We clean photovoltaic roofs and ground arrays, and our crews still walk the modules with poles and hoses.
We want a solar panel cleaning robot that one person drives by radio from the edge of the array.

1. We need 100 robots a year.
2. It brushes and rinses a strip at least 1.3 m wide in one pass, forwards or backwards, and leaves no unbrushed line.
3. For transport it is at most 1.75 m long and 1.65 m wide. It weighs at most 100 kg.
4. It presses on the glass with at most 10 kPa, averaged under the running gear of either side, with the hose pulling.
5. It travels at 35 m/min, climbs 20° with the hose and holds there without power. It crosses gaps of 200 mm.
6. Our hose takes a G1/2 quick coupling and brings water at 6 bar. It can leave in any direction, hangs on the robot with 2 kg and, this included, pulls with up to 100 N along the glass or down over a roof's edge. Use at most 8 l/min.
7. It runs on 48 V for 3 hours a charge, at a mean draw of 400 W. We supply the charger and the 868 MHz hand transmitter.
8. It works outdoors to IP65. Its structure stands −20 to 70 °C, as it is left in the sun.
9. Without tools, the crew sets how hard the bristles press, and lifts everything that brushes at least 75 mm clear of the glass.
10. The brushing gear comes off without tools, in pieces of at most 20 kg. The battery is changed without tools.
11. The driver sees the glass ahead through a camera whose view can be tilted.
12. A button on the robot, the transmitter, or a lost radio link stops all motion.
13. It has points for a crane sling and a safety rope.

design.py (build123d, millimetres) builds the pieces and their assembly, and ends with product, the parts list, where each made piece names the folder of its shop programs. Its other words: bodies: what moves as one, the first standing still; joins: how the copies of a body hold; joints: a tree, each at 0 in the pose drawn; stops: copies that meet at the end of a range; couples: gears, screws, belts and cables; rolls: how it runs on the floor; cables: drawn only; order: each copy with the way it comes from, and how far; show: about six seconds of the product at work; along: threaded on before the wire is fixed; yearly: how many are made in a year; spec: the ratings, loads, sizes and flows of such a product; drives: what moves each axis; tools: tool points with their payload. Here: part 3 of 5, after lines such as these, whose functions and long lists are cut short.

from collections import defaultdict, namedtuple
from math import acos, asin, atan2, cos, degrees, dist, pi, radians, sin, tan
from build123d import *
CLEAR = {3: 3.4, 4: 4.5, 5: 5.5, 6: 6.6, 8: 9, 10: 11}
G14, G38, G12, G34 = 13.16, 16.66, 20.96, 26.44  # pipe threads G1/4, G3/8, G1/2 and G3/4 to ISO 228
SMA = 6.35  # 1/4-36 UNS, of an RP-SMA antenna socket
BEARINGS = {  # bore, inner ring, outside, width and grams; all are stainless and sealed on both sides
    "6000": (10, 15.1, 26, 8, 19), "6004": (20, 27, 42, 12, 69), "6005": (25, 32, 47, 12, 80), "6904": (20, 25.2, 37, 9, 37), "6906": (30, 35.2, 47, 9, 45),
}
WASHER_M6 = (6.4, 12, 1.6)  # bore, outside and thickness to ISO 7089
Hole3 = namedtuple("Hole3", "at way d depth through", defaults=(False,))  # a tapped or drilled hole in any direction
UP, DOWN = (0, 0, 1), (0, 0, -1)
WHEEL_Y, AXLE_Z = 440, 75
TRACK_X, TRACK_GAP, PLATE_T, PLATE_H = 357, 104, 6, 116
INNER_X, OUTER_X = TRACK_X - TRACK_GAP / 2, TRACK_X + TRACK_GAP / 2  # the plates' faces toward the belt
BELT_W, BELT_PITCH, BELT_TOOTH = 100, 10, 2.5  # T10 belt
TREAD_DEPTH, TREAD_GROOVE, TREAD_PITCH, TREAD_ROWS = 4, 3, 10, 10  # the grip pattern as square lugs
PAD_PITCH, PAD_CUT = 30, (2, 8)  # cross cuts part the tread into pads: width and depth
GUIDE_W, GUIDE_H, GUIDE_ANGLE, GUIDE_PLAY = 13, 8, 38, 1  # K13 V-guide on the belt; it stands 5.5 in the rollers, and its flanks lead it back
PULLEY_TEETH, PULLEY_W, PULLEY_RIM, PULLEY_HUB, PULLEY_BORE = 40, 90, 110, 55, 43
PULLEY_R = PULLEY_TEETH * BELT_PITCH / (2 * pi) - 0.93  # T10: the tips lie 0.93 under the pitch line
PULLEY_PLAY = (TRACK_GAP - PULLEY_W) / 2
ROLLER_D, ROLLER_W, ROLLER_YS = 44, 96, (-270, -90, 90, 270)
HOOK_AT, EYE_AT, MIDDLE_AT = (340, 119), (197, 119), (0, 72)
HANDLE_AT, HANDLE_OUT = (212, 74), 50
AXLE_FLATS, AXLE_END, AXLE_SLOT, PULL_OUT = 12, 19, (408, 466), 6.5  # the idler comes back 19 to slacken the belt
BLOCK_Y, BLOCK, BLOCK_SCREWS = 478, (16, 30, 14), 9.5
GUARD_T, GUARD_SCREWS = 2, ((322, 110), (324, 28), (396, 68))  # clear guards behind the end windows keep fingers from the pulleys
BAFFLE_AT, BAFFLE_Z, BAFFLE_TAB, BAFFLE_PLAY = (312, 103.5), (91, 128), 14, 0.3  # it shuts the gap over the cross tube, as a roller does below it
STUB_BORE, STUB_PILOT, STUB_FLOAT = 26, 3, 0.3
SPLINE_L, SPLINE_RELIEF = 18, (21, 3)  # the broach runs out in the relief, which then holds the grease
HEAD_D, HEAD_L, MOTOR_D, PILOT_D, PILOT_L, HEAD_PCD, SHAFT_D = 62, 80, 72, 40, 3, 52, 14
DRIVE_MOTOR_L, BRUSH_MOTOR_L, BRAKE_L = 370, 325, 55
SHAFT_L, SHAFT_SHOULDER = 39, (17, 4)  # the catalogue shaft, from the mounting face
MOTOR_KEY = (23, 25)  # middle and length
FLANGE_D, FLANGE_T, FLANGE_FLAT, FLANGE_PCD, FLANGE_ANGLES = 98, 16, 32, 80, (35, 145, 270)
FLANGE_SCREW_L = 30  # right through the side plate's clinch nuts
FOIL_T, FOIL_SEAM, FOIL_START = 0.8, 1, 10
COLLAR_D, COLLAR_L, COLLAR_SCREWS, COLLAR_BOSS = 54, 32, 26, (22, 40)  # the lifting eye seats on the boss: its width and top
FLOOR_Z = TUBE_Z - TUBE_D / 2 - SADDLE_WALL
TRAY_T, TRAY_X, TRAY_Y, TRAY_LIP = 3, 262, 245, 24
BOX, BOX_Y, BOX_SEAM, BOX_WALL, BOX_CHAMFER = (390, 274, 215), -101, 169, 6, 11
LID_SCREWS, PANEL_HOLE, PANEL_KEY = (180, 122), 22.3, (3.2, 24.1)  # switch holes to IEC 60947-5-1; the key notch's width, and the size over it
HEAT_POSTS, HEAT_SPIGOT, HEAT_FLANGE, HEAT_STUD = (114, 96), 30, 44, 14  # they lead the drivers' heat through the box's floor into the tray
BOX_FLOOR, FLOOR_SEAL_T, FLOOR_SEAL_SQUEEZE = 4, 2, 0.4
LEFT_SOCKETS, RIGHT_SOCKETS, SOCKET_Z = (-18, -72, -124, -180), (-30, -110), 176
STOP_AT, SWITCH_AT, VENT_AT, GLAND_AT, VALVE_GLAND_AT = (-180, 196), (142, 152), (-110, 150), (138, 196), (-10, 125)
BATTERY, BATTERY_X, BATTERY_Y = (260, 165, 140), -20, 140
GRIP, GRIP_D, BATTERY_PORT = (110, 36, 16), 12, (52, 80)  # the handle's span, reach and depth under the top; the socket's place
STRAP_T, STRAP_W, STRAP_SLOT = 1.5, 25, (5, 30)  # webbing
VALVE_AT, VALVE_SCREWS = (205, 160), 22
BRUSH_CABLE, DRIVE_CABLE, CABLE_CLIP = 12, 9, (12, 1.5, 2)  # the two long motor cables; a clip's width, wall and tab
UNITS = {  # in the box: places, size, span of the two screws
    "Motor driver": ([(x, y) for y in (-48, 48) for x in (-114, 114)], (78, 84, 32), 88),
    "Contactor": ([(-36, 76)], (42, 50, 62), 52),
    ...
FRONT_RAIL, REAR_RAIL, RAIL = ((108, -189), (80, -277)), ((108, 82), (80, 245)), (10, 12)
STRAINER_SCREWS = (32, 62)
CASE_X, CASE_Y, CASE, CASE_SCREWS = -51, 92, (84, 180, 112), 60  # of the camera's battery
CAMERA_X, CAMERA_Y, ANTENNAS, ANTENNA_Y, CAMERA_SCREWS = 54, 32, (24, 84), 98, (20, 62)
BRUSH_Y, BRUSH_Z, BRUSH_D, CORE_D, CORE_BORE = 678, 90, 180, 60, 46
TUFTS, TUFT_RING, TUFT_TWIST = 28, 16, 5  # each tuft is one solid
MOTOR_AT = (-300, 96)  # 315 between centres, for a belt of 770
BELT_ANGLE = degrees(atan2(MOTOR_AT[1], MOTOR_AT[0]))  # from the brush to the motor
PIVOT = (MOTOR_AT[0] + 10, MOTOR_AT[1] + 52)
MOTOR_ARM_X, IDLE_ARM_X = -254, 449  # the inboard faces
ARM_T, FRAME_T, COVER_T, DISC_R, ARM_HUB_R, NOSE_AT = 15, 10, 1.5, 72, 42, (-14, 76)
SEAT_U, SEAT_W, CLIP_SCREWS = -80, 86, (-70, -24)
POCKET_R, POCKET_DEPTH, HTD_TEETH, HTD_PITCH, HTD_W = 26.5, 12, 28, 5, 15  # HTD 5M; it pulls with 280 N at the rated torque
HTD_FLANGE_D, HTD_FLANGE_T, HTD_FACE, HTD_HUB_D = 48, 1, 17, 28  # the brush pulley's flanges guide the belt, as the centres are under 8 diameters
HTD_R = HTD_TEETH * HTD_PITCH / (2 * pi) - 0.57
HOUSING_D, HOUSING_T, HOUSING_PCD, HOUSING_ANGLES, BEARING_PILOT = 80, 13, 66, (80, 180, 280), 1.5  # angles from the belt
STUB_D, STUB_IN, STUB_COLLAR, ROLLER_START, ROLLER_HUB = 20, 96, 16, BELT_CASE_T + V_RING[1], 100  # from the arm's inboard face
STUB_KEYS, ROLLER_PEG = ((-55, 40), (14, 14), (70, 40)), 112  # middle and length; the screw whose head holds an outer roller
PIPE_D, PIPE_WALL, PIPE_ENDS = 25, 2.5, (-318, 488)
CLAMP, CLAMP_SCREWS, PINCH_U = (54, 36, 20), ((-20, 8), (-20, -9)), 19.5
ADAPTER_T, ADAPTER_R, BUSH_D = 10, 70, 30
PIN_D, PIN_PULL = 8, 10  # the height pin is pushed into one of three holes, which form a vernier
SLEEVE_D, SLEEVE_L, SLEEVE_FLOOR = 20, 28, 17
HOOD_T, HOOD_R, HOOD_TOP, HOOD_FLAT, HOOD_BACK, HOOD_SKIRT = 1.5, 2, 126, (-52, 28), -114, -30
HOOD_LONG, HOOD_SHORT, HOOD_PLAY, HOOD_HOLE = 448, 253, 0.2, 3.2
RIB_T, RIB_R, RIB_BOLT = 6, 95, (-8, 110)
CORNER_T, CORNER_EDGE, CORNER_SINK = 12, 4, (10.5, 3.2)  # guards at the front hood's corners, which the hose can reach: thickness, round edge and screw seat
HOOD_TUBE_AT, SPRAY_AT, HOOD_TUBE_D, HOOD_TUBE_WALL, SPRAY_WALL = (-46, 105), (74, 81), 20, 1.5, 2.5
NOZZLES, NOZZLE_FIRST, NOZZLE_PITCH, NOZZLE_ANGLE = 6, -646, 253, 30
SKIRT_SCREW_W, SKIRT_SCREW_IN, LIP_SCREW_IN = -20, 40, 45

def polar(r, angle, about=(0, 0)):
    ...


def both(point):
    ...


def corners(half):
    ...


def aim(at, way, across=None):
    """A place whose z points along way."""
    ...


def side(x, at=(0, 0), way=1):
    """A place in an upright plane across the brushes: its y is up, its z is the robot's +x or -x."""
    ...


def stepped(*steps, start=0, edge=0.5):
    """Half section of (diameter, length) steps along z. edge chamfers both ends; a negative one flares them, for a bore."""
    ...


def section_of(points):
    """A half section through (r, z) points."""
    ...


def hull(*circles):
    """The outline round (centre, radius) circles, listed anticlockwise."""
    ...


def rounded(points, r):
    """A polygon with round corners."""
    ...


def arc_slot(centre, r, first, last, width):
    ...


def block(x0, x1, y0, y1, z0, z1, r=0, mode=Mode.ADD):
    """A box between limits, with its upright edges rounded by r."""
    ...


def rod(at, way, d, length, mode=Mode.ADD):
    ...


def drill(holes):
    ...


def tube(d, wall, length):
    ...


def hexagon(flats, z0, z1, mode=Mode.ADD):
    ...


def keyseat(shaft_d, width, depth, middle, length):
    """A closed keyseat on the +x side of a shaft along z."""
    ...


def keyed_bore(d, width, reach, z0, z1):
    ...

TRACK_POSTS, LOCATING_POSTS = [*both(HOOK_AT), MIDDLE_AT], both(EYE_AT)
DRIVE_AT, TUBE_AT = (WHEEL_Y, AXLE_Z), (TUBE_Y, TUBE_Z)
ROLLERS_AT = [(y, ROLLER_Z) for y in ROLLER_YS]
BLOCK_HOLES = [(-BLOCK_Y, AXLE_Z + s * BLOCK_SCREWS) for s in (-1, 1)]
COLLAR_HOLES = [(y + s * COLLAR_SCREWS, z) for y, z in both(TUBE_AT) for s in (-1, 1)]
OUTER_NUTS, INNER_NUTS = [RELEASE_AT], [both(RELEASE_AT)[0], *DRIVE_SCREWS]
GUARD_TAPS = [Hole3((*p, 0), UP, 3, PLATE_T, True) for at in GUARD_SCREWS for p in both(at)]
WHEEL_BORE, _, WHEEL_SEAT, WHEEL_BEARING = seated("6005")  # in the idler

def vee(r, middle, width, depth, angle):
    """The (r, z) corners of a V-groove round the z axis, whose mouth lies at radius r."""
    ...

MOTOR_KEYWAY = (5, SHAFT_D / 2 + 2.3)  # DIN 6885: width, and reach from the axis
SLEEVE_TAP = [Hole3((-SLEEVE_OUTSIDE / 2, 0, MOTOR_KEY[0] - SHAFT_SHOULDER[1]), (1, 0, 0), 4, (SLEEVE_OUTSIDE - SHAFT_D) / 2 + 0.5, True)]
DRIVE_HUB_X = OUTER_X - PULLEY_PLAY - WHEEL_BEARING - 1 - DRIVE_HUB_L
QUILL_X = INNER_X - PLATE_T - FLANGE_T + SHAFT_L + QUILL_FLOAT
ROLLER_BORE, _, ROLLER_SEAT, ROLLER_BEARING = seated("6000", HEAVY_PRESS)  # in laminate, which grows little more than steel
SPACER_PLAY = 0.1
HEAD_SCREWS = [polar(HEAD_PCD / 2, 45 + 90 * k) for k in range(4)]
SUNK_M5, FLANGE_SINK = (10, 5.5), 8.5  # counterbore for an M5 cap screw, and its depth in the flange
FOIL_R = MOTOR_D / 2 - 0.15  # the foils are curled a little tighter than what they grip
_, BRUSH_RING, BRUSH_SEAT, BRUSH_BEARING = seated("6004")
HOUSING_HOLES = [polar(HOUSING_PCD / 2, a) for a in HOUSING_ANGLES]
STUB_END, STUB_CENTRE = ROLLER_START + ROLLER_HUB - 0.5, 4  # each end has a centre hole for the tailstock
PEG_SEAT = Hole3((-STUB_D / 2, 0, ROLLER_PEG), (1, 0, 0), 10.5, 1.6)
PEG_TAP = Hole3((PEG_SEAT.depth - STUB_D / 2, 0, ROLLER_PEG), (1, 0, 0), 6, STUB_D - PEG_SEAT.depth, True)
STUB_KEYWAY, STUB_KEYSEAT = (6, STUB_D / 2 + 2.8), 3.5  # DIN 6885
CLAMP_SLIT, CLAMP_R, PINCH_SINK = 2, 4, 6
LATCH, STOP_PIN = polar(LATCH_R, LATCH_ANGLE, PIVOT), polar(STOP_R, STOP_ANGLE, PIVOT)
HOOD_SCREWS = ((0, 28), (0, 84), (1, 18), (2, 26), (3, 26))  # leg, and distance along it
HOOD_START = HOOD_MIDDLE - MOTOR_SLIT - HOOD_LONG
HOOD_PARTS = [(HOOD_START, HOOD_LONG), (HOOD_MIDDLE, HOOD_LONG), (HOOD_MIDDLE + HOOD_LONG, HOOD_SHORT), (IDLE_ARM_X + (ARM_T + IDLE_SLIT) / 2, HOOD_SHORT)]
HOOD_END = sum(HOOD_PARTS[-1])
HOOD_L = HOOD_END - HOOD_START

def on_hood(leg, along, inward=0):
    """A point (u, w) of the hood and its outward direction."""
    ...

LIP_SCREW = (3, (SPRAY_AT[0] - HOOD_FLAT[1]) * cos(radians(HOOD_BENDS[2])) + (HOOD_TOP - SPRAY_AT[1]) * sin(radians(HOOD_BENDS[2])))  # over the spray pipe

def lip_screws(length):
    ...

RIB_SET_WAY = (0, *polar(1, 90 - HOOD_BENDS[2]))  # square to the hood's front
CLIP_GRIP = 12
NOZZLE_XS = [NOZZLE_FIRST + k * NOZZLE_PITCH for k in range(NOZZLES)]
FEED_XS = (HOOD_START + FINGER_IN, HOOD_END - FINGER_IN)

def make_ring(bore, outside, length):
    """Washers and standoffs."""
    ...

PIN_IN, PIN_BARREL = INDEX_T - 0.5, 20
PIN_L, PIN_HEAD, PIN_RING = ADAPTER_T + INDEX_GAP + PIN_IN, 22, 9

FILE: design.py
def make_plunger_pin():
    with BuildPart() as pin:
        revolve(stepped((PIN_D - 0.06, PIN_L + 3), (10, 3), (PIN_D - 0.06, PIN_BARREL - 6), (13, 7), (21, 8), start=-PIN_L, edge=1), Axis.Z)
    return pin.part


def make_cap(bore, length, head, high):  # its ribs are drawn as a plain press fit
    with BuildPart() as cap:
        revolve(stepped((bore + 0.1, length), (head, high), start=-length), Axis.Z)
    return cap.part


def make_pipe_plug():
    with BuildPart() as plug:
        revolve(stepped((G38, 9), (22, 3), start=-9), Axis.Z)
        hexagon(8, -3, 3, Mode.SUBTRACT)
    return plug.part


PIPE_COLLAR = (36, 14)


def make_quick_collar():
    """A slit collar, closed by a cam lever that lies round it."""
    d, width = PIPE_COLLAR
    with BuildPart() as collar:
        revolve(stepped(PIPE_COLLAR), Axis.Z)
        block(14, 26, -10, 10, 0, width, 2)
        drill([Hole3((0, 0, 0), UP, PIPE_D, width)])
        block(0, 30, -1, 1, 0, width, mode=Mode.SUBTRACT)
        rod((20, -15, width / 2), (0, 1, 0), 5, 28)
        rod((20, -15, width / 2), (0, 1, 0), 11, 5)
        with BuildSketch(Plane.XY.offset(2)):
            add(hull(((20, 16.5), 7), ((0, 26), 3)))
            add(arc_slot((0, 0), 26, 90, 170, 5))
        extrude(amount=width - 4)
    return collar.part


def make_handle():  # the tube is drawn solid
    with BuildPart() as handle:
        rod((-HANDLE_AT[0], 0, HANDLE_OUT), (1, 0, 0), 20, 2 * HANDLE_AT[0])
        for x, _ in both(HANDLE_AT):
            with BuildSketch(Plane.YZ.offset(x - 10)):
                with Locations((0, HANDLE_OUT)):
                    Circle(13)
                Rectangle(26, HANDLE_OUT, align=(Align.CENTER, Align.MIN))
            extrude(amount=20)
            rod((x, 0, 0), UP, 8, 16, Mode.SUBTRACT)
    return handle.part


# ================================================================ bought parts: drives and brushes
def make_gearmotor(length, brake=0):
    """z = 0 is the mounting face, and the shaft points to +z."""
    motor = length - HEAD_L - brake - 20
    tail = [(MOTOR_D, brake - 2), (MOTOR_D - 4, 2)] if brake else []
    with BuildPart() as case:
        revolve(stepped((14, 10), (20, 6), (MOTOR_D - 6, 20), *tail, (MOTOR_D, motor), (HEAD_D, HEAD_L), (PILOT_D, PILOT_L), start=-length - 16), Axis.Z)
        drill([Hole3((0, 0, PILOT_L), DOWN, SHAFT_SHOULDER[0] + 0.1, 28), Hole3((0, 0, -17.95), DOWN, 30.2, 8.1), *(Hole3((*p, 0), DOWN, 5, 11) for p in HEAD_SCREWS)])
    return case.part


def make_motor_shaft():
    d, shoulder = SHAFT_SHOULDER
    with BuildPart() as shaft:
        revolve(stepped((30, 8), (d, 18 + shoulder), (SHAFT_D - 0.02, SHAFT_L - shoulder), start=-26), Axis.Z)
        keyseat(SHAFT_D, MOTOR_KEYWAY[0], 3, *MOTOR_KEY)
    return shaft.part


def round_loop(half, r, pitch_r, pitch, first=0):
    """Places at even pitch on a loop round two wheels at x = -half and +half: y points outward, from radius r."""
    count, arc = round((4 * half + 2 * pi * pitch_r) / pitch), pi * pitch_r
    for k in range(count):
        turn, s = divmod(first + k * pitch + 1e-6, 2 * half + arc)
        angle = degrees(max(s - 2 * half, 0) / pitch_r)
        yield Rot(0, 0, 180 * turn) * Pos(min(s, 2 * half) - half, 0) * Rot(0, 0, -angle) * Pos(0, r)

def make_track_belt():
    pitch_r, row = PULLEY_TEETH * BELT_PITCH / (2 * pi), BELT_W / TREAD_ROWS
    loop = lambda r: hull(((-WHEEL_Y, 0), r), ((WHEEL_Y, 0), r))
    with BuildSketch(Plane.XY.offset(-BELT_W / 2)) as carcass:
        add(loop(AXLE_Z - TREAD_DEPTH) - loop(PULLEY_R))
        with Locations(*round_loop(WHEEL_Y, PULLEY_R, pitch_r, BELT_PITCH)):
            Polygon((-2.8, 0.4), (-1.75, -BELT_TOOTH), (1.75, -BELT_TOOTH), (2.8, 0.4), align=None)
        with Locations(*round_loop(WHEEL_Y, AXLE_Z, pitch_r, PAD_PITCH, TREAD_PITCH / 2)):
            Rectangle(PAD_CUT[0], 2 * PAD_CUT[1], mode=Mode.SUBTRACT)
    with BuildSketch() as tread:
        add(loop(AXLE_Z) - loop(AXLE_Z - TREAD_DEPTH))
        with Locations(*round_loop(WHEEL_Y, AXLE_Z, pitch_r, TREAD_PITCH, TREAD_PITCH / 2)):
            Rectangle(TREAD_GROOVE, 4 * TREAD_DEPTH, mode=Mode.SUBTRACT)
    lugs = [Solid.extrude(Pos(0, 0, k * row + 1 - BELT_W / 2) * lug, (0, 0, row - 2)) for lug in tread.faces() for k in range(TREAD_ROWS)]
    guide = vee(PULLEY_R, 0, GUIDE_W, GUIDE_H, GUIDE_ANGLE)
    guide = Pos(WHEEL_Y, 0) * Rot(0, 0, -90) * section_of([(PULLEY_R + 1, -GUIDE_W / 2), *guide, (PULLEY_R + 1, GUIDE_W / 2)])
    half = [Solid.revolve(guide, 180, Axis((WHEEL_Y, 0, 0), UP)), Solid.extrude(guide, (-2 * WHEEL_Y, 0, 0))]
    with BuildPart() as belt:
        extrude(carcass.sketch, BELT_W, clean=False)
        add([Rot(0, 0, turn) * solid for turn in (0, 180) for solid in half], clean=False)  # its notches are left out
        add(belt.part.fuse(*lugs, glue=True), clean=False, mode=Mode.REPLACE)
    return belt.part


def make_brush_belt():
    half, pitch_r = dist(MOTOR_AT, (0, 0)) / 2, HTD_TEETH * HTD_PITCH / (2 * pi)
    with BuildPart() as belt:
        with BuildSketch():
            SlotCenterToCenter(2 * half, 2 * HTD_R + 3.4)
            SlotCenterToCenter(2 * half, 2 * HTD_R, mode=Mode.SUBTRACT)
            with Locations(*round_loop(half, HTD_R - 0.55, pitch_r, HTD_PITCH)):
                Circle(1.4)
        extrude(amount=HTD_W)
    return belt.part


BELT_START = ARM_T + (FRAME_T - POCKET_DEPTH - HTD_W) / 2  # from the arm's inboard face; the belt has 3.5 to floor and cover


def htd_teeth(face):
    """z = 0 is the belt's inboard edge."""
    with BuildSketch(Plane.XY.offset((HTD_W - face) / 2), mode=Mode.PRIVATE) as teeth:
        Circle(HTD_R)
        with PolarLocations(HTD_R - 0.55, HTD_TEETH):
            Circle(1.62, mode=Mode.SUBTRACT)
    extrude(teeth.sketch, face)


def make_motor_pulley():
    """It has no flanges, so the belt slides on from the side. Its hub bears on the shoulder of the gearhead's shaft."""
    z0 = SHAFT_SHOULDER[1] - FLANGE_T - BELT_START
    with BuildPart() as pulley:
        htd_teeth(HTD_FACE + 2 * HTD_FLANGE_T)
        rod((0, 0, 0), DOWN, HTD_HUB_D - 2, -z0)
        rod((0, 0, HTD_W / 2), (-1, 0, 0), 4, HTD_R, Mode.SUBTRACT)
        keyed_bore(SHAFT_D, *MOTOR_KEYWAY, z0, 2 * HTD_W)
    return pulley.part


def make_brush_pulley():
    """Its hub spaces the roller from the bearing's inner ring."""
    z0, z1, land = BEARING_PILOT - BELT_START, ROLLER_START - BELT_START, 1
    with BuildPart() as pulley:
        htd_teeth(HTD_FACE)
        for way in (-1, 1):
            rod((0, 0, (HTD_W + way * HTD_FACE) / 2), (0, 0, way), HTD_FLANGE_D, HTD_FLANGE_T)
        revolve(stepped((BRUSH_RING - 1, land), (HTD_HUB_D, z1 - z0 - land), start=z0, edge=0), Axis.Z)
        keyed_bore(STUB_D, *STUB_KEYWAY, z0, z1)
    return pulley.part


LONG_ROLLER_L, SHORT_ROLLER_L = MOTOR_ARM_X - ROLLER_START - HOOD_START, HOOD_END - IDLE_ARM_X - ROLLER_START
MIDDLE_FLOAT, MIDDLE_WALL, MIDDLE_SPLAY = 1, 2, STUB_COLLAR - 2
MIDDLE_ROLLER_L = IDLE_ARM_X - MOTOR_ARM_X - 2 * STUB_COLLAR - MIDDLE_FLOAT
PEG_HOLE = Hole3((0, 0, ROLLER_PEG - ROLLER_START), (-1, 0, 0), PEG_SEAT.d, BRUSH_D)


def roller_core(length, bore, hubs):
    """A tube with keyed hubs, which lie between the given pairs of z."""
    tube(CORE_D, (CORE_D - bore) / 2, length)
    for z0, z1 in hubs:
        rod((0, 0, z0), UP, bore, z1 - z0)
        keyed_bore(STUB_D, *STUB_KEYWAY, z0, z1)


def make_outer_core(length):
    with BuildPart() as core:
        roller_core(length, CORE_BORE, [(0, ROLLER_HUB)])
        drill([PEG_HOLE])
    return core.part


def make_middle_core():
    """Of aluminium: it grows as the base pipe does, and as a through shaft it keeps both stubs from tilting."""
    hub = STUB_IN - STUB_COLLAR
    with BuildPart() as core:
        roller_core(MIDDLE_ROLLER_L, CORE_D - 2 * MIDDLE_WALL, [(0, hub), (MIDDLE_ROLLER_L - hub, MIDDLE_ROLLER_L)])
    return core.part


def make_bristles(length, splay=0):
    """Rings of tufts in helical rows. The middle roller's end rings splay over the bearing housings; the others leave a way to their screw."""
    root, tip, step, gap = 43, BRUSH_D / 2, 360 / TUFTS, 3
    star = Face(Wire.make_polygon([polar(r, k * step + a) for k in range(TUFTS) for r, a in ((root, -step / 2), (tip, -0.2 * step), (tip, 0.2 * step))]))
    ring, tips = (star - Face(Wire.make_circle(root - 2))).face(), (star - Face(Wire.make_circle(root + 5))).faces()
    rings = round(length / TUFT_RING)
    pitch = (length + gap) / rings
    layer = lambda face, k, z, thick: Solid.extrude(Pos(0, 0, z) * Rot(0, 0, k * TUFT_TWIST) * face, (0, 0, thick))
    with BuildPart() as bristles:
        tube(2 * (root - 2), root - 2 - CORE_D / 2, length)
        add([layer(ring, k, k * pitch, pitch - gap) for k in range(rings)], clean=False)
        if splay:
            add([layer(face, k, z, splay) for k, z in ((0, -splay), (rings - 1, length)) for face in tips], clean=False)
        else:
            add(Solid.make_cylinder(PEG_HOLE.d / 2, PEG_HOLE.depth, Plane(PEG_HOLE.at, z_dir=PEG_HOLE.way)), clean=False, mode=Mode.SUBTRACT)
    return bristles.part


def make_strip_brush(length):
    """It hangs inside the skirt: z = 0 lies on the sheet, y = 0 is the line of its screws."""
    drop = BRUSH_Z + SKIRT_SCREW_W - 15
    with BuildPart() as strip:
        block(RIB_T + 1, length - RIB_T - 1, -12, 6, 0, 8)
        with BuildSketch(Plane.XY.offset(1)):
            with Locations((length / 2, -11)):
                with GridLocations(8, 0, int((length - 2 * RIB_T - 2) / 8), 1):
                    Rectangle(7, drop - 11, align=(Align.CENTER, Align.MAX))
        extrude(amount=5)
        drill(Hole3((x, 0, 0), UP, 3, 8) for x in (SKIRT_SCREW_IN, length - SKIRT_SCREW_IN))
    return strip.part


# ================================================================ bought parts: water
SADDLE_RING = HOOD_TUBE_D + 6


def make_pipe_saddle(width, stem=0, stem_d=0, bore=0):
    """A ring that clamps on the spray pipe (along x), with a stem along z."""
    with BuildPart() as saddle:
        rod((-width / 2, 0, 0), (1, 0, 0), SADDLE_RING, width)
        if stem:
            rod((0, 0, 0), UP, stem_d, stem)
            rod((0, 0, 0), UP, bore, stem, Mode.SUBTRACT)
        rod((-width / 2, 0, 0), (1, 0, 0), HOOD_TUBE_D, width, Mode.SUBTRACT)
    return saddle.part


LIP_GAP = dist(SPRAY_AT, on_hood(*LIP_SCREW, HOOD_T)[0])  # from the pipe's axis to the sheet
LIP_THREAD = Hole3((0, 0, LIP_GAP), DOWN, 3, LIP_GAP - HOOD_TUBE_D / 2 - 0.3)


def make_pipe_clip():
    """Its foot, along z, lies under the hood's lip."""
    with BuildPart() as clip:
        add(make_pipe_saddle(10, LIP_GAP, 9, 2))
        drill([LIP_THREAD])
    return clip.part


FEED_STEM, NOZZLE_STEM, NOZZLE_THREAD = 26, 29, (16, 8)


def make_nozzle_holder():
    with BuildPart() as holder:
        add(make_pipe_saddle(22, NOZZLE_STEM, 19, 5))
        add(Pos(0, 0, NOZZLE_STEM) * make_ring(5, *NOZZLE_THREAD))
        rod((-6, 0, 19), (-1, 0, 0), 15, 18)  # drip stop
    return holder.part


def make_nozzle_cap():
    with BuildPart() as cap:
        revolve(stepped((22, 16), edge=1.5), Axis.Z)
        with BuildSketch(Plane.XY.offset(1)):
            with PolarLocations(11, 8):
                Rectangle(3, 3.5)
        extrude(amount=12)
        drill([Hole3((0, 0, 0), UP, NOZZLE_THREAD[0], NOZZLE_THREAD[1] + 1), Hole3((0, 0, 0), UP, 2, 16)])
    return cap.part


def make_hose_coupling():
    with BuildPart() as coupling:
        hexagon(27, 0, 14)
        revolve(stepped((22, 6), (30, 22), (24, 6), (15, 22), start=14), Axis.Z)
        revolve(stepped((G12, 14), (10, 56), edge=0), Axis.Z, mode=Mode.SUBTRACT)
    return coupling.part


def make_elbow(d, flats):
    """Male thread up into spindle or spray pipe, push-in for 10 mm tube along x."""
    with BuildPart() as elbow:
        rod((0, 0, 0), UP, d, 9)
        hexagon(flats, -6, 0)
        rod((0, 0, -6), DOWN, 18, 20)
        rod((0, 0, -16), (1, 0, 0), 17, 28)
        drill([Hole3((0, 0, 9), DOWN, 8, 29), Hole3((0, 0, -16), (1, 0, 0), 8, 28)])
    return elbow.part


STRAINER_W, STRAINER_AXIS, STRAINER_PORT = 42, (-22, -17), (sum(STRAINER_SCREWS) / 2, -27)
BOWL_THREAD = Hole3((STRAINER_SCREWS[1] + 24, *STRAINER_AXIS), (-1, 0, 0), 36, 11)


def make_strainer_head():
    """It lies along the rail: y = 0 bears on the rail's outer side."""
    x0, x1 = STRAINER_SCREWS[0] - 10, STRAINER_SCREWS[1] + 10
    port = Hole3((STRAINER_PORT[0], -STRAINER_W - 18, STRAINER_PORT[1]), (0, 1, 0), 8, STRAINER_W + 36)
    with BuildPart() as head:
        block(x0, x1, -STRAINER_W, 0, -38, 0, 5)
        rod((x1, *STRAINER_AXIS), (1, 0, 0), 42, 14)
        rod(port.at, port.way, 17, port.depth)
        drill([port, BOWL_THREAD, *(Hole3((x, 0, -RAIL[1] / 2), (0, -1, 0), CLEAR[5], STRAINER_W) for x in STRAINER_SCREWS)])
    return head.part


def make_strainer_bowl():
    with BuildPart() as bowl:
        revolve(stepped((BOWL_THREAD.d, 10), (42, 10), (38, 62), (20, 8), start=-10, edge=1), Axis.Z)
        rod((0, 0, -10), UP, 30, 78, Mode.SUBTRACT)
        drill(Hole3((*polar(22.5, 22.5 * k), 1), UP, 6, 10) for k in range(16))  # grip
    return bowl.part


def make_water_valve():
    """Inlet toward +y; the two outlets stand upright at -y."""
    with BuildPart() as valve:
        block(-17, 17, -32, 32, 0, 30, 3)
        block(-15, 15, -4, 28, 30, 68, 4)
        rod((0, 30, 15), (0, 1, 0), 17, 22)
        rod((0, -30, 15), (0, -1, 0), 20, 42)
        rod((17, 0, 15), (1, 0, 0), 22, 14)  # flow knob
        for y in (-42, -62):
            rod((0, y, 15), UP, 17, 34)
            rod((0, y, 15), UP, 8, 34, Mode.SUBTRACT)
        drill([Hole3((0, 52, 18), (0, -1, 0), 8, 118), *(Hole3((0, s * VALVE_SCREWS, 0), UP, 5, 10) for s in (-1, 1))])
    return valve.part


# ================================================================ bought parts: electrics
def box_room():
    x, y, cut = BOX[0] / 2 - BOX_WALL, BOX[1] / 2 - BOX_WALL, 30
    half = [(x, -y + cut), (x, y - cut), (x - cut, y), (-x + cut, y)]
    return rounded(half + [(-a, -b) for a, b in half], 6)


def on_wall(way, along, z):
    """A place on the box's wall that faces way, in the robot's frame; its y is up on the side walls."""
    at = (way[0] * BOX[0] / 2, along, z) if way[0] else (along, BOX_Y + way[1] * BOX[1] / 2, z)
    return aim(at, (*way, 0), (-way[1], way[0], 0))


BOX_AT = Pos(0, BOX_Y, FLOOR_Z)
LEFT, RIGHT, FRONT, REAR = (-1, 0), (1, 0), (0, -1), (0, 1)
SOCKETS = [*(on_wall(LEFT, y, SOCKET_Z) for y in LEFT_SOCKETS), *(on_wall(RIGHT, y, SOCKET_Z) for y in RIGHT_SOCKETS)]
STOP_BUTTON, MAIN_SWITCH, VENT, GLAND = on_wall(RIGHT, *STOP_AT), on_wall(FRONT, *SWITCH_AT), on_wall(FRONT, *VENT_AT), on_wall(REAR, *GLAND_AT)
VALVE_GLAND = on_wall(RIGHT, *VALVE_GLAND_AT)
WALL_HOLES = [(BOX_AT.inverse() * p, d) for places, d in ((SOCKETS, 20), ([GLAND], 25), ([VENT, VALVE_GLAND], 12)) for p in places]
BOX_THREADS = [*(Hole3(tuple(p.position), tuple(-Plane(p).z_dir), d, BOX_WALL) for p, d in WALL_HOLES), *(Hole3((*p, BOX_SEAM), DOWN, 6, 18) for p in corners(LID_SCREWS))]
PANEL_STEM, PANEL_NUT, STOP_STEM_L, SWITCH_STEM_L, CONTACT_BLOCK = 22, (28, 6), 22, 36, (30, 40, 38)
GASKET_H, GASKET_SQUEEZE, LID_GRIP = 3, 1, 12


def gasket_outline():
    with BuildSketch(mode=Mode.PRIVATE) as outline:
        offset(box_room(), 4.5)
        offset(box_room(), 1.5, mode=Mode.SUBTRACT)
    return outline.sketch


def make_box_base():
    with BuildSketch(mode=Mode.PRIVATE) as panel_hole:
        Circle(PANEL_HOLE / 2)
        Rectangle(PANEL_KEY[0], PANEL_KEY[1] - PANEL_HOLE / 2, align=(Align.CENTER, Align.MIN))
    with BuildPart() as base:
        block(-BOX[0] / 2, BOX[0] / 2, -BOX[1] / 2, BOX[1] / 2, 0, BOX_SEAM, 8)
        extrude(Pos(0, 0, BOX_FLOOR) * box_room(), BOX_SEAM, mode=Mode.SUBTRACT)
        drill([*BOX_THREADS, *(Hole3((*p, 0), UP, HEAT_SPIGOT + 0.5, BOX_FLOOR) for p in corners(HEAT_POSTS))])
        for at in (STOP_BUTTON, MAIN_SWITCH):
            extrude(BOX_AT.inverse() * at * panel_hole.sketch, BOX_WALL, dir=-Plane(at).z_dir, mode=Mode.SUBTRACT)
    return base.part


def make_box_lid():
    high = BOX[2] - BOX_SEAM
    with BuildPart() as lid:
        block(-BOX[0] / 2, BOX[0] / 2, -BOX[1] / 2, BOX[1] / 2, 0, high, 8)
        chamfer(lid.edges().group_by(Axis.Z)[-1], BOX_CHAMFER, 7)
        chamfer(lid.edges().group_by(Axis.Z)[0], 1)
        extrude(box_room(), high - 6, mode=Mode.SUBTRACT)
        extrude(gasket_outline(), GASKET_H - GASKET_SQUEEZE, mode=Mode.SUBTRACT)
        drill(Hole3((*p, z), UP, d, high) for p in corners(LID_SCREWS) for d, z in ((CLEAR[6], 0), (14, LID_GRIP)))
    return lid.part


def make_lid_gasket():
    with BuildPart() as gasket:
        extrude(gasket_outline(), GASKET_H)
    return gasket.part


SOCKET_H, PLUG_OUT, PLUG_TAIL, LATCH_ZS, TIE_W = 24, (44, 25), 17, (16, 31), 4.8


def latch_studs(z):
    for s in (-1, 1):
        rod((s * 13, 0, z), (s, 0, 0), 4, 1.7)


def make_socket():
    with BuildPart() as socket:
        rod((0, 0, 0), DOWN, 20, 14)
        block(-17, 17, -17, 17, 0, 5, 4)
        block(-14, 14, -14, 14, 5, SOCKET_H, 3)
        block(-10.5, 10.5, -10.5, 10.5, 12, SOCKET_H, 1, Mode.SUBTRACT)
        latch_studs(LATCH_ZS[0])
    return socket.part


def make_locking_clip():
    """Its two cheeks spring over the studs of socket and plug."""
    with BuildPart() as clip:
        block(-21, 6, -15.6, 15.6, LATCH_ZS[0] - 5, LATCH_ZS[1] + 5, 1)
        block(-18, 7, -14.1, 14.1, 0, 50, mode=Mode.SUBTRACT)
        drill(Hole3((0, -16, z), (0, 1, 0), 4.1, 32) for z in LATCH_ZS)
    return clip.part


def make_plug():
    """An angled hood; the cable leaves along x."""
    with BuildPart() as plug:
        block(-10.4, 10.4, -10.4, 10.4, -11, 0, 1)
        block(-14, 14, -14, 14, 0, 38, 3)
        chamfer(plug.edges().group_by(Axis.Z)[-1], 2.5)
        for x, d, length in ((0, 20, 26), (26, 23, 8), (34, PLUG_TAIL, PLUG_OUT[0] - 34)):
            rod((x, 0, PLUG_OUT[1]), (1, 0, 0), d, length)
        latch_studs(LATCH_ZS[1] - SOCKET_H)
    return plug.part


def make_socket_cap():
    with BuildPart() as cap:
        block(-10.4, 10.4, -10.4, 10.4, -6, 0, 1)
        block(-14, 14, -14, 14, 0, 14, 3)
        latch_studs(LATCH_ZS[1] - SOCKET_H)
    return cap.part


def make_cable_tie():
    """Round a plug's gland, along z."""
    with BuildPart() as tie:
        tube(PLUG_TAIL + 2.4, 1.2, TIE_W)
        block(PLUG_TAIL / 2 + 0.5, PLUG_TAIL / 2 + 5.5, -3, 3, -0.7, TIE_W + 0.7, 0.8)
    return tie.part


def clip_eye(d):
    """The middle of a clip's eye, from its screw."""
    return (d / 2 + CABLE_CLIP[1] + 6, d / 2 + CABLE_CLIP[1])


def make_cable_clip(d):
    """z = 0 is screwed down, and the cable runs along x. It opens by hand when a module comes off; hinge and latch are drawn shut."""
    (width, wall, tab), (y, z) = CABLE_CLIP, clip_eye(d)
    with BuildPart() as clip:
        block(-width / 2, width / 2, -width / 2, y, 0, tab, 2)
        rod((-width / 2, y, z), (1, 0, 0), d + 2 * wall, width)
        block(-width / 4, width / 4, y - 2, y + 2, z, 2 * z + 2, 0.5)
        rod((-width / 2, y, z), (1, 0, 0), d, width, Mode.SUBTRACT)
        rod((0, 0, 0), UP, CLEAR[4], tab, Mode.SUBTRACT)
    return clip.part


def make_wall_part(*steps, bore=0):
    """Glands and the vent: the first step is the thread in the wall."""
    with BuildPart() as part:
        revolve(stepped(*steps, start=-steps[0][1]), Axis.Z)
        if bore:
            rod((0, 0, -steps[0][1]), UP, bore, sum(length for _, length in steps), Mode.SUBTRACT)
    return part.part


def make_panel_switch(length, *head):
    """A 22 mm device; its lug lies in the hole's notch."""
    with BuildPart() as switch:
        revolve(stepped((PANEL_STEM, length), *head, start=-length), Axis.Z)
        block(-1.4, 1.4, 0, PANEL_STEM / 2 + 1.6, -2, 0)
    return switch.part


def make_contact_block():
    """Its carrier latches on the stop button's stem, which ends at z = 0."""
    w, h, length = CONTACT_BLOCK
    with BuildPart() as contacts:
        block(-w / 2, w / 2, -h / 2, h / 2, -2, 8, 3)
        for x in (-w / 2, w / 2 - 10):
            block(x, x + 10, -h / 2, h / 2, 8 - length, -2)
        rod((0, 0, 0), UP, PANEL_STEM, 8, Mode.SUBTRACT)
    return contacts.part


def make_stop_knob():
    with BuildPart() as knob:
        revolve(stepped((18, 6), (32, 10), edge=3), Axis.Z)
    return knob.part


def make_unit(name):
    """A cased electrical unit with two ears, fins and two terminal strips."""
    _, (w, d, h), span = UNITS[name]
    with BuildPart() as unit:
        block(-span / 2 - 5, span / 2 + 5, -8, 8, 0, 3, 3)
        block(-w / 2, w / 2, -d / 2, d / 2, 0, h - 6, 2)
        for y in (-d / 2 + 2, d / 2 - 12):
            block(-w / 2 + 3, w / 2 - 3, y, y + 10, h - 6, h)
        with BuildSketch(Plane.XY.offset(h - 6)):
            with GridLocations(7, 0, int(w / 7) - 1, 1):
                Rectangle(2, d - 30)
        extrude(amount=4)
        drill(Hole3((*p, 0), UP, CLEAR[4], 3) for p in both((span / 2, 0)))
    return unit.part


GRIP_AT = (-BATTERY[0] / 2 - GRIP[1] + GRIP_D / 2, BATTERY[2] - GRIP[2])
BATTERY_SOCKET = Hole3((-BATTERY[0] / 2 - 2, *BATTERY_PORT), (-1, 0, 0), 26, 10)
BATTERY_PLUG_OUT = (42, 24)


def make_battery():
    """Its left end has the handle, and the socket through which it is also charged."""
    (w, d, h), (x, z) = BATTERY, GRIP_AT
    with BuildPart() as battery:
        block(-w / 2 + 2, w / 2 - 2, -d / 2 + 2, d / 2 - 2, 0, h - 24, 6)
        block(-w / 2, w / 2, -d / 2, d / 2, h - 24, h, 8)
        rod((x, -GRIP[0] / 2, z), (0, 1, 0), GRIP_D, GRIP[0])
        for y in (-GRIP[0] / 2 - 5, GRIP[0] / 2 - 5):
            block(x - GRIP_D / 2 - 1, -w / 2 + 4, y, y + 10, z - GRIP_D / 2 - 1, z + GRIP_D / 2 + 1, 3)
        rod(BATTERY_SOCKET.at, (1, 0, 0), 36, 5)
        rod(*BATTERY_SOCKET[:4])
    return battery.part


def make_battery_plug():
    """Angled, with a screw ring; the cable leaves along x."""
    with BuildPart() as plug:
        revolve(stepped((34, 12), (27, 26), edge=1.5), Axis.Z)
        rod((0, 0, BATTERY_PLUG_OUT[1]), (1, 0, 0), 23, BATTERY_PLUG_OUT[0])
        rod((0, 0, 0), UP, BATTERY_SOCKET.d, BATTERY_SOCKET.depth + 1, Mode.SUBTRACT)
    return plug.part


def make_battery_strap():
    """It runs under the tray, up through both slots and over the pack and its handle, and ends in a cam buckle; y is up."""
    x, top = BATTERY[0] / 2, BATTERY[2]
    loop = lambda r: hull(((x, -TRAY_T), r), ((x, top), r), ((-x, top), r), (GRIP_AT, r + GRIP_D / 2), ((-x, -TRAY_T), r))
    with BuildPart() as strap:
        with BuildSketch():
            add(loop(STRAP_T) - loop(0.02))
        extrude(amount=STRAP_W / 2, both=True)
        block(4 - x, 44 - x, top + 1, top + 9, -STRAP_W / 2 - 4, STRAP_W / 2 + 4, 3)
        block(8 - x, 34 - x, top + 7, top + 12, -STRAP_W / 2 + 2, STRAP_W / 2 - 2, 2)  # cam lever
    return strap.part


def make_camera_battery():
    w, d, h = CASE
    with BuildPart() as case:
        Box(w, d, h, align=(Align.CENTER, Align.CENTER, Align.MIN))
        fillet(case.edges(), 5)
        rod((0, -d / 2, h - 22), (0, -1, 0), 16, 5)  # switch
        drill(Hole3((0, s * CASE_SCREWS, 0), UP, 4, 10) for s in (-1, 1))
    return case.part


DOME_Z, DOME_D = -128, 80
CAMERA_THREADS = [Hole3((0, y - CAMERA_Y, 0), DOWN, 4, 10) for y in CAMERA_SCREWS]
ANTENNA_JACKS = [Hole3((x - CAMERA_X, ANTENNA_Y - CAMERA_Y, 0), UP, SMA, 7) for x in ANTENNAS]


def make_camera():
    """It hangs under z = 0 and looks along -y."""
    with BuildPart() as camera:
        block(-42, 42, -44, 78, -58, 0, 16)
        fillet(camera.edges().group_by(Axis.Z)[0], 10)
        rod((0, 0, -58), DOWN, DOME_D - 2, 44)
        with Locations((0, 0, DOME_Z)):
            Sphere(DOME_D / 2)
        with BuildSketch(Plane.XZ.offset(10)):
            with Locations((0, DOME_Z - 6)):
                RectangleRounded(58, 54, 12)
        extrude(amount=32)
        drill(CAMERA_THREADS)
        for jack in ANTENNA_JACKS:
            rod(*jack[:4])
    return camera.part


def make_camera_face():
    with BuildPart() as face:
        block(-23, 23, -20, 20, 0, 1, 8)
        with Locations(*corners((11, 10)), (0, 0)):
            Cylinder(6.5, 3, align=(Align.CENTER, Align.CENTER, Align.MIN))
    return face.part


def make_antenna():
    with BuildPart() as antenna:
        revolve(section_of([(0, 8), (SMA / 2, 8), (SMA / 2, 0), (5.5, 0), (5.5, 16), (4, 20), (2.5, 62), (0, 63)]), Axis.Z)
    return antenna.part


# ================================================================ where each copy goes, and in which order
places, bodies, joins = defaultdict(list), defaultdict(list), []
joints, couples, drives, stops = [], [], [], []
bodies["carrier"] = []
SCREW_NAMES, screw_sizes = {"ISO4762": "Cap screw", "ISO7380": "Button screw"}, {}
CAP, BUTTON = "ISO4762", "ISO7380"
PLUS_X, MINUS_X = (1, 0, 0), (-1, 0, 0)


def tidy(vector):
    return [round(v, 4) + 0.0 for v in vector]


def join(how, *pairs):
    joins.extend([a, b, how] for a, b in pairs)


class Group:
    """Pieces that are put together in order. Places and directions are given in the group's frame."""

    def __init__(self, name, frame=Location(), body="carrier"):
        self.name, self.frame, self.body, self.steps = name, frame, body, []

    def point(self, at):
        return tidy((self.frame * Pos(*at)).position)

    def way(self, way):
        return tidy((self.frame * Pos(*way)).position - self.frame.position)

    def aside(self, name, body=None):
        return Group(f"{self.name}, {name}", self.frame, body or self.body)

    def copy(self, piece, at, body=None):
        places[piece].append(self.frame * at)
        bodies[body or self.body].append(name := f"{piece}-{len(places[piece])}")
        return name

    def step(self, names, way, travel, **how):
        self.steps.append({"put": names, **({"from": self.way(way), "travel": round(travel, 1)} if travel else {}), **how})

    def put(self, piece, at, travel=0, way=None, body=None, **how):
        """One copy, or a list of them that come the same way: along their own z, unless way says otherwise."""
        many = at if isinstance(at, list) else [at]
        names = [self.copy(piece, place, body) for place in many]
        self.step(names, way or Plane(many[0]).z_dir, travel, **how)
        return names if isinstance(at, list) else names[0]

    def unit(self, parts, travel=0, way=None):
        """The (piece, place, body) parts of one bought unit."""
        names = [self.copy(*part) for part in parts]
        self.step(names, way or Plane(parts[0][1]).z_dir, travel)
        return names

    def screw(self, standard, d, length, at, travel=0, body=None, **how):
        piece = f"{SCREW_NAMES[standard]} M{d}x{length}"
        screw_sizes[piece] = (standard, d, length)
        return self.put(piece, at, 0 if how else travel or length + 2, body=body, **how)

    def bearing(self, size, at, way, travel, inner, outer):
        return self.unit([(f"Inner ring {size}", at, inner), (f"Outer ring {size}", at, outer)], travel, way)

    def fit(self, group, way=None, travel=0, **how):
        self.steps.append({"group": group.name, "steps": group.steps})
        self.step([f"@{group.name}"], way, travel, **how)

    def hinge(self, name, on, at, axis, **more):
        joints.append({"name": name, "type": "hinge", "on": on, "moves": name, "at": self.point(at), "axis": axis, **more})

    def slide(self, name, at, way, span, **more):
        joints.append({"name": name, "type": "slide", "on": "carrier", "moves": name, "at": self.point(at), "axis": self.way(way), "range": span, **more})


def gearmotor(group, kind, at, shaft_at, turning):
    """A gearmotor with its flange and key; at is its mounting face."""
    case, shaft = group.unit([(f"{kind} gearmotor", at, None), (f"{kind} motor shaft", shaft_at, turning)])
    flange = at * Pos(0, 0, FLANGE_T) * Rot(0, 180, 0)
    group.put("Motor flange", flange, SHAFT_L + 5, Plane(at).z_dir)
    group.screw(CAP, 5, 16, [at * Pos(*p, FLANGE_T - FLANGE_SINK) for p in HEAD_SCREWS])
    out = [group.way(Plane(shaft_at).x_dir * 4), group.way(Plane(shaft_at).z_dir * SHAFT_L)]
    join("press", (group.put("Key 5x25", shaft_at * Pos(SHAFT_D / 2 - 3, 0, MOTOR_KEY[0]), body=turning, path=out), shaft))
    return case, shaft, flange


def flange_screws(group, flange):
    """They are laid in beside the gearhead, on washers that bridge the slots; a ball-ended key reaches them past the motor."""
    for angle in FLANGE_ANGLES:
        at = flange * Rot(0, 0, angle) * Pos(FLANGE_PCD / 2, 0, FLANGE_T)
        out = [group.way(Plane(at).z_dir * (FLANGE_SCREW_L + 2)), group.way(Plane(at).x_dir * 20)]
        group.put("Washer M6", at, path=out)
        group.screw(CAP, 6, FLANGE_SCREW_L, at * Pos(0, 0, WASHER_M6[2]), path=out)  # tightened to 8 N m


def track_pulley(group, y):
    return group.put("Track pulley", side(INNER_X + PULLEY_PLAY, (y, AXLE_Z)))


def wheel_bearing(group, size, y, end):
    """It is pressed on to its seat's floor, with retaining compound."""
    width = BEARINGS[size][3]
    x = TRACK_X + end * (PULLEY_W / 2 - WHEEL_BEARING + width / 2) - width / 2
    return group.bearing(size, side(x, (y, AXLE_Z)), (end, 0, 0), 50, "carrier", group.body)


def spacers(group, piece, at, travel):
    for x, way in ((INNER_X, -1), (OUTER_X, 1)):
        group.put(piece, side(x - way * SPACER_PLAY, at, -way), travel, (way, 0, 0), "carrier")


def plate_fittings(group, plate, x, way, nuts):
    """What is pressed into a side plate or screwed on it from the belt's side, which is at x and faces way."""
    for nut in group.put("Clinch nut M6", [side(x, p, way) for p in nuts], 10):
        join("press", (nut, plate))
    stub = group.put("Wheel stub", side(x, DRIVE_AT, way), 15)
    join("press", (stub, plate))
    group.put("Tension block", side(x - way * PLATE_T, (-BLOCK_Y, AXLE_Z), -way), 20)
    group.screw(BUTTON, 5, 16, [side(x, p, way) for p in BLOCK_HOLES])
    group.put("Nip guard", [side(x, (0, 0), way), side(x + way * GUARD_T, (0, 0), -way)], 20, (way, 0, 0))
    group.screw(BUTTON, 3, 6, [side(x + way * GUARD_T, hole.at[:2], way) for hole in GUARD_TAPS])
    return stub

def track(name, frame):
    """Drawn as the right track."""
    g = Group(f"{name} track", frame)
    drive, idler, inside, outside = f"{name} drive", f"{name} idler", INNER_X - PLATE_T, OUTER_X + PLATE_T
    plate_fittings(g, g.put("Inner plate", side(inside)), INNER_X, 1, INNER_NUTS)
    g.put("Tube collar", [side(inside - COLLAR_L, p) for p in both(TUBE_AT)], 20, MINUS_X)
    g.screw(CAP, 5, 20, [side(INNER_X, p) for p in COLLAR_HOLES])
    g.put("Track post", [side(INNER_X, p) for p in TRACK_POSTS], 30)
    g.put("Locating post", [side(INNER_X, p) for p in LOCATING_POSTS], 30)
    g.screw(BUTTON, 8, 20, [side(inside, p, -1) for p in TRACK_POSTS[1:] + LOCATING_POSTS])
    g.put("Hook screw", side(inside, TRACK_POSTS[0], -1), 25)  # tightened to 8 N m

    g.put("Baffle", [aim((TRACK_X, y + GUARD_T / 2, 0), (0, -1, 0), PLUS_X) for y, _ in both(BAFFLE_AT)], TRACK_GAP + 10, PLUS_X)

    # Both wheels are laid in the endless belt and go on with it; the rollers are then lifted in over its guide.
    run = g.aside("wheels and belt")
    w = g.aside("drive wheel", drive)
    pulley = track_pulley(w, WHEEL_Y)
    join("press", (w.put("Drive hub", side(DRIVE_HUB_X, DRIVE_AT), 40), pulley))
    for end in (-1, 1):
        join("press", (wheel_bearing(w, "6906", WHEEL_Y, end)[1], pulley))
    run.fit(w)
    w = g.aside("idler wheel", idler)
    idle_pulley = track_pulley(w, -WHEEL_Y)
    first = wheel_bearing(w, "6005", -WHEEL_Y, -1)
    axle = w.put("Idler axle", side(INNER_X, (-WHEEL_Y, AXLE_Z)), TRACK_GAP + 25, body="carrier")
    for inner, outer in (first, wheel_bearing(w, "6005", -WHEEL_Y, 1)):
        join("press", (inner, axle), (outer, idle_pulley))
    spacers(w, "Idler spacer", (-WHEEL_Y, AXLE_Z), AXLE_END + 15)
    run.fit(w, PLUS_X, TRACK_GAP)
    belt = run.put("Track belt", side(TRACK_X, (0, AXLE_Z)), in_place="wound")
    g.fit(run, PLUS_X, TRACK_GAP + 30)

    rollers = []
    for k, at in enumerate(ROLLERS_AT, 1):
        r, end = g.aside(f"roller {k}", f"{name} roller {k}"), (TRACK_GAP - ROLLER_W) / 2
        rollers.append((r.body, roller := r.put("Roller", side(INNER_X + end, at))))
        first = r.bearing("6000", side(INNER_X + end, at), MINUS_X, 15, "carrier", r.body)
        axle = r.put("Roller axle", side(INNER_X, at), TRACK_GAP + 5, body="carrier")
        second = r.bearing("6000", side(OUTER_X - end - ROLLER_BEARING, at), PLUS_X, 20, "carrier", r.body)
        for inner, outer in (first, second):
            join("press", (inner, axle), (outer, roller))
        spacers(r, "Roller spacer", at, 10)
        g.fit(r, path=[g.way((0, 0, GUIDE_H)), g.way((TRACK_GAP + 10, 0, 0))])
        g.hinge(r.body, "carrier", (TRACK_X, *at), PLUS_X)
    g.screw(BUTTON, 6, 16, [side(inside, p, -1) for p in ROLLERS_AT])

    o = g.aside("outer plate")
    outer_stub = plate_fittings(o, o.put("Outer plate", side(OUTER_X)), OUTER_X, -1, OUTER_NUTS)
    o.put("Handle", side(outside, (0, HANDLE_AT[1])), 20)
    o.screw(BUTTON, 8, 20, [side(OUTER_X, p, -1) for p in both(HANDLE_AT)])
    join("press", (o.put("Stub cap", side(outside + STUB_PILOT, DRIVE_AT), 15), outer_stub))
    g.fit(o, PLUS_X, 50)
    g.screw(BUTTON, 8, 20, [side(outside, p) for p in (TRACK_POSTS[0], MIDDLE_AT)])
    g.put("Eye bolt M8", [side(outside, p) for p in both(EYE_AT)], 25)
    g.put("Hook screw", side(outside, HOOK_AT), 25)  # tightened to 8 N m
    g.screw(BUTTON, 6, 16, [side(outside, p) for p in ROLLERS_AT])
    pulls = [aim((x, -BLOCK_Y - BLOCK[0] / 2, AXLE_Z), (0, -1, 0)) for x in (inside - PULL_OUT, outside + PULL_OUT)]
    for at, way in zip(pulls, (MINUS_X, PLUS_X)):
        g.put("Jam nut M6", at * Pos(0, 0, -BLOCK[0] - 3.2), 20, way)
    g.put("Tension bolt", pulls, 57)

    m, face = g.aside("motor"), side(inside - FLANGE_T, DRIVE_AT)
    case, shaft, flange = gearmotor(m, "Drive", face, face, drive)
    sleeve = face * Pos(0, 0, SHAFT_SHOULDER[1])
    m.put("Drive sleeve", sleeve, SHAFT_L, body=drive)
    m.put("Set screw M4x5", sleeve * aim((-SHAFT_D / 2 - 5, 0, SLEEVE_TAP[0].at[2]), MINUS_X), 10, body=drive)
    m.put("Drive quill", side(QUILL_X, DRIVE_AT), SPLINE_L + 10, body=drive)
    g.fit(m, MINUS_X, TRACK_GAP + 10)
    flange_screws(g, flange)
    foil = g.put("Drive foil", Pos(inside - FLANGE_T - DRIVE_MOTOR_L, WHEEL_Y - FOIL_SEAM / 2, AXLE_Z - FOIL_R - FOIL_T), in_place="wound")
    join("clamp", (foil, case))  # hook-and-loop tape closes the seam

    g.hinge(drive, "carrier", (TRACK_X, *DRIVE_AT), PLUS_X)
    g.hinge(idler, "carrier", (TRACK_X, -WHEEL_Y, AXLE_Z), PLUS_X)
    couples.extend({"follows": joint, "drive": drive, "between": [wheel, pulley], "belt": belt} for joint, wheel in [(idler, idle_pulley), *rollers])
    drives.append({"joint": drive, "by": [case, shaft], "rated": 25.5, "peak": 40, "speed": 600, "brake": True})
    return g, [[drive, pulley], [idler, idle_pulley]]


def stud(group, at, length):
    """A sleeve with an M8 screw and a black cap."""
    sleeve = group.put("Stud sleeve", at, 20)
    screw = group.screw(CAP, 8, length, at * Pos(0, 0, SLEEVE_FLOOR))
    join("press", (group.put("Stud cap", at * Pos(0, 0, SLEEVE_L), 10), sleeve))
    return screw


def arm_fittings(group, x, inboard, axis, brush):
    """Bearing, stub shaft and pipe clamp of an arm whose inboard face is at x and faces inboard."""
    h = group.aside("bearing")
    seat = side(x, (0, 0), inboard) * Rot(0, 0, BELT_ANGLE if inboard > 0 else 180 - BELT_ANGLE)
    housing = h.put("Bearing housing", seat)
    inner, outer = h.bearing("6004", axis * Pos(0, 0, BEARING_PILOT - BRUSH_BEARING), (-inboard, 0, 0), 20, brush, group.body)
    group.fit(h, (inboard, 0, 0), 20)
    group.screw(CAP, 5, 16, [seat * Pos(*p, HOUSING_T - SUNK_M5[1]) for p in HOUSING_HOLES])
    stub = group.put("Stub shaft", axis, STUB_END + 25, (inboard, 0, 0), brush)
    join("press", (outer, housing), (inner, stub))
    clamp_at = side(x if inboard > 0 else x + ARM_T, PIVOT)
    clamp = group.put("Pipe clamp", clamp_at, 25)
    group.screw(CAP, 5, 25, [clamp_at * Pos(*p, CLAMP[2] - SUNK_M5[1]) for p in CLAMP_SCREWS])
    return stub, clamp, clamp_at * aim((PINCH_U, CLAMP[1] / 2 - PINCH_SINK, CLAMP[2] / 2), (0, 1, 0))


def stub_key(group, axis, stub, k, brush):
    middle, length = STUB_KEYS[k]
    out = [group.way(Plane(axis).x_dir * 6), group.way(Plane(axis).z_dir * (200 if middle > 0 else -100))]
    join("press", (group.put(f"Key 6x{length}", axis * Pos(STUB_D / 2 - STUB_KEYSEAT, 0, middle), body=brush, path=out), stub))


def outer_roller(group, size, axis, stub, brush):
    for k in (0, 2):
        stub_key(group, axis, stub, k, brush)
    at = axis * Pos(0, 0, ROLLER_START)
    group.unit([(f"{size} roller core", at, brush), (f"{size} roller bristles", at, brush)], ROLLER_HUB + 10)
    group.screw(CAP, 6, 12, axis * aim(PEG_TAP.at, MINUS_X), BRUSH_D / 2 + 10, brush)  # its head is a peg in the core, and a key reaches it between the tufts


def adapter(group, name, x, flange_way):
    a = group.aside(name, "carrier")
    plate = a.put("Adapter", side(x))
    join("press", (a.put("Pivot bush", side(x + ADAPTER_T * (flange_way > 0), PIVOT, flange_way), 15), plate))
    join("press", (stop := a.put("Dowel 8x18", side(x, STOP_PIN), 20), plate))
    return a, plate, stop


def pipe_collar(group, pipe, x, way, travel):
    """It keeps an adapter in its place on the base pipe, from the face at x."""
    join("clamp", (group.put("Quick collar", side(x - PIPE_COLLAR[1] - 0.2, PIVOT) * Rot(0, 0, 30), travel, way), pipe))


def hood(module, feed):
    """Ribs and clips are threaded on the spray pipe; the sheets go on last."""
    # Clips snap on; nozzle holders and saddles are hinged, and close on an O-ring round the pipe's hole; here they are rings, threaded on
    h = module.aside("hood")
    pipe = h.put("Spray pipe", side(HOOD_START, SPRAY_AT))
    ribs = [x for start, length in HOOD_PARTS for x in (start, start + length - RIB_T)]
    lip = [start + x for start, length in HOOD_PARTS for x in lip_screws(length)]
    clips = {"Wide clip": ribs[1] + RIB_T, "Narrow clip": ribs[5] + RIB_T}
    row = [*((x, "Hood rib") for x in ribs), *((x, piece) for piece, x in clips.items()), *((x, "Nozzle holder") for x in NOZZLE_XS),
           *((x, "Feed saddle" if x == feed else "Blind saddle") for x in FEED_XS), *((x, "Pipe clip") for x in lip)]
    for x, piece in sorted(row):
        travel = HOOD_END - x + 40
        if piece == "Nozzle holder":
            at = aim((x, *SPRAY_AT), (0, *polar(1, NOZZLE_ANGLE - 90)), PLUS_X)
            join("clamp", (h.put(piece, at, travel, PLUS_X), pipe))
            h.put("Nozzle cap", at * Pos(0, 0, NOZZLE_STEM), 12)
        elif piece == "Pipe clip":
            join("clamp", (h.put(piece, aim((x, *SPRAY_AT), RIB_SET_WAY, PLUS_X), travel, PLUS_X), pipe))
        elif piece.endswith("saddle"):
            join("clamp", (h.put(piece, Pos(x, *SPRAY_AT), travel, PLUS_X), pipe))
        else:
            h.put(piece, side(x), travel)
    hood_tube = h.put("Hood tube", side(HOOD_START, HOOD_TUBE_AT), HOOD_L + 10)
    for x, way in ((HOOD_START, -1), (HOOD_END, 1)):
        if x == feed:
            h.put("Feed elbow", side(x, SPRAY_AT, -way), 15, (way, 0, 0))
        else:
            h.put("Pipe plug", side(x, SPRAY_AT, way), 15)
        join("press", (h.put("Tube cap", side(x, HOOD_TUBE_AT, way), 15), hood_tube))
        if module.name == "front module":
            h.put("Corner guard", side(min(x, x + way * CORNER_T)), 20, (way, 0, 0))
            h.screw(BUTTON, 5, 25, side(x + way * (CORNER_T - CORNER_SINK[1]), RIB_BOLT, way))
            h.put("Lock nut M5", side(x - way * RIB_T, RIB_BOLT, -way), 15)
    h.put("Set screw M3x4", [aim((x + RIB_T / 2, *SPRAY_AT), RIB_SET_WAY) * Pos(0, 0, HOOD_TUBE_D / 2 + 4) for x in (ribs[1], ribs[-2])], 8)
    for k, length in ((1, 50), (3, 20), (5, 40)):
        h.screw(CAP, 5, length, side(ribs[k], RIB_BOLT, -1))
        h.put("Lock nut M5", side(ribs[k + 1] + RIB_T, RIB_BOLT), 15)
    for start, length in HOOD_PARTS:
        size = "Long" if length == HOOD_LONG else "Short"
        h.put(f"{size} hood", Pos(start, 0, HOOD_TOP - HOOD_T), 200)
        h.put(f"{size} strip brush", aim((start + length, HOOD_BACK + HOOD_T, SKIRT_SCREW_W), (0, 1, 0), MINUS_X), 60, DOWN)
    for at, way in (on_hood(*s) for s in HOOD_SCREWS):
        h.screw(BUTTON, 3, 8, [aim((x + RIB_T / 2, *at), (0, *way)) for x in ribs])
    h.screw(BUTTON, 3, 8, [aim((x, HOOD_BACK, SKIRT_SCREW_W), (0, -1, 0)) for start, length in HOOD_PARTS for x in (start + SKIRT_SCREW_IN, start + length - SKIRT_SCREW_IN)])
    h.screw(BUTTON, 3, 5, [aim((x, *on_hood(*LIP_SCREW)[0]), RIB_SET_WAY) for x in lip])
    module.fit(h, UP, 320)
    module.screw(CAP, 5, 25, [Pos(x, u, SEAT_W + CLIP_GRIP) for x in (MOTOR_ARM_X - ARM_T / 2, IDLE_ARM_X + ARM_T / 2) for u in CLIP_SCREWS])
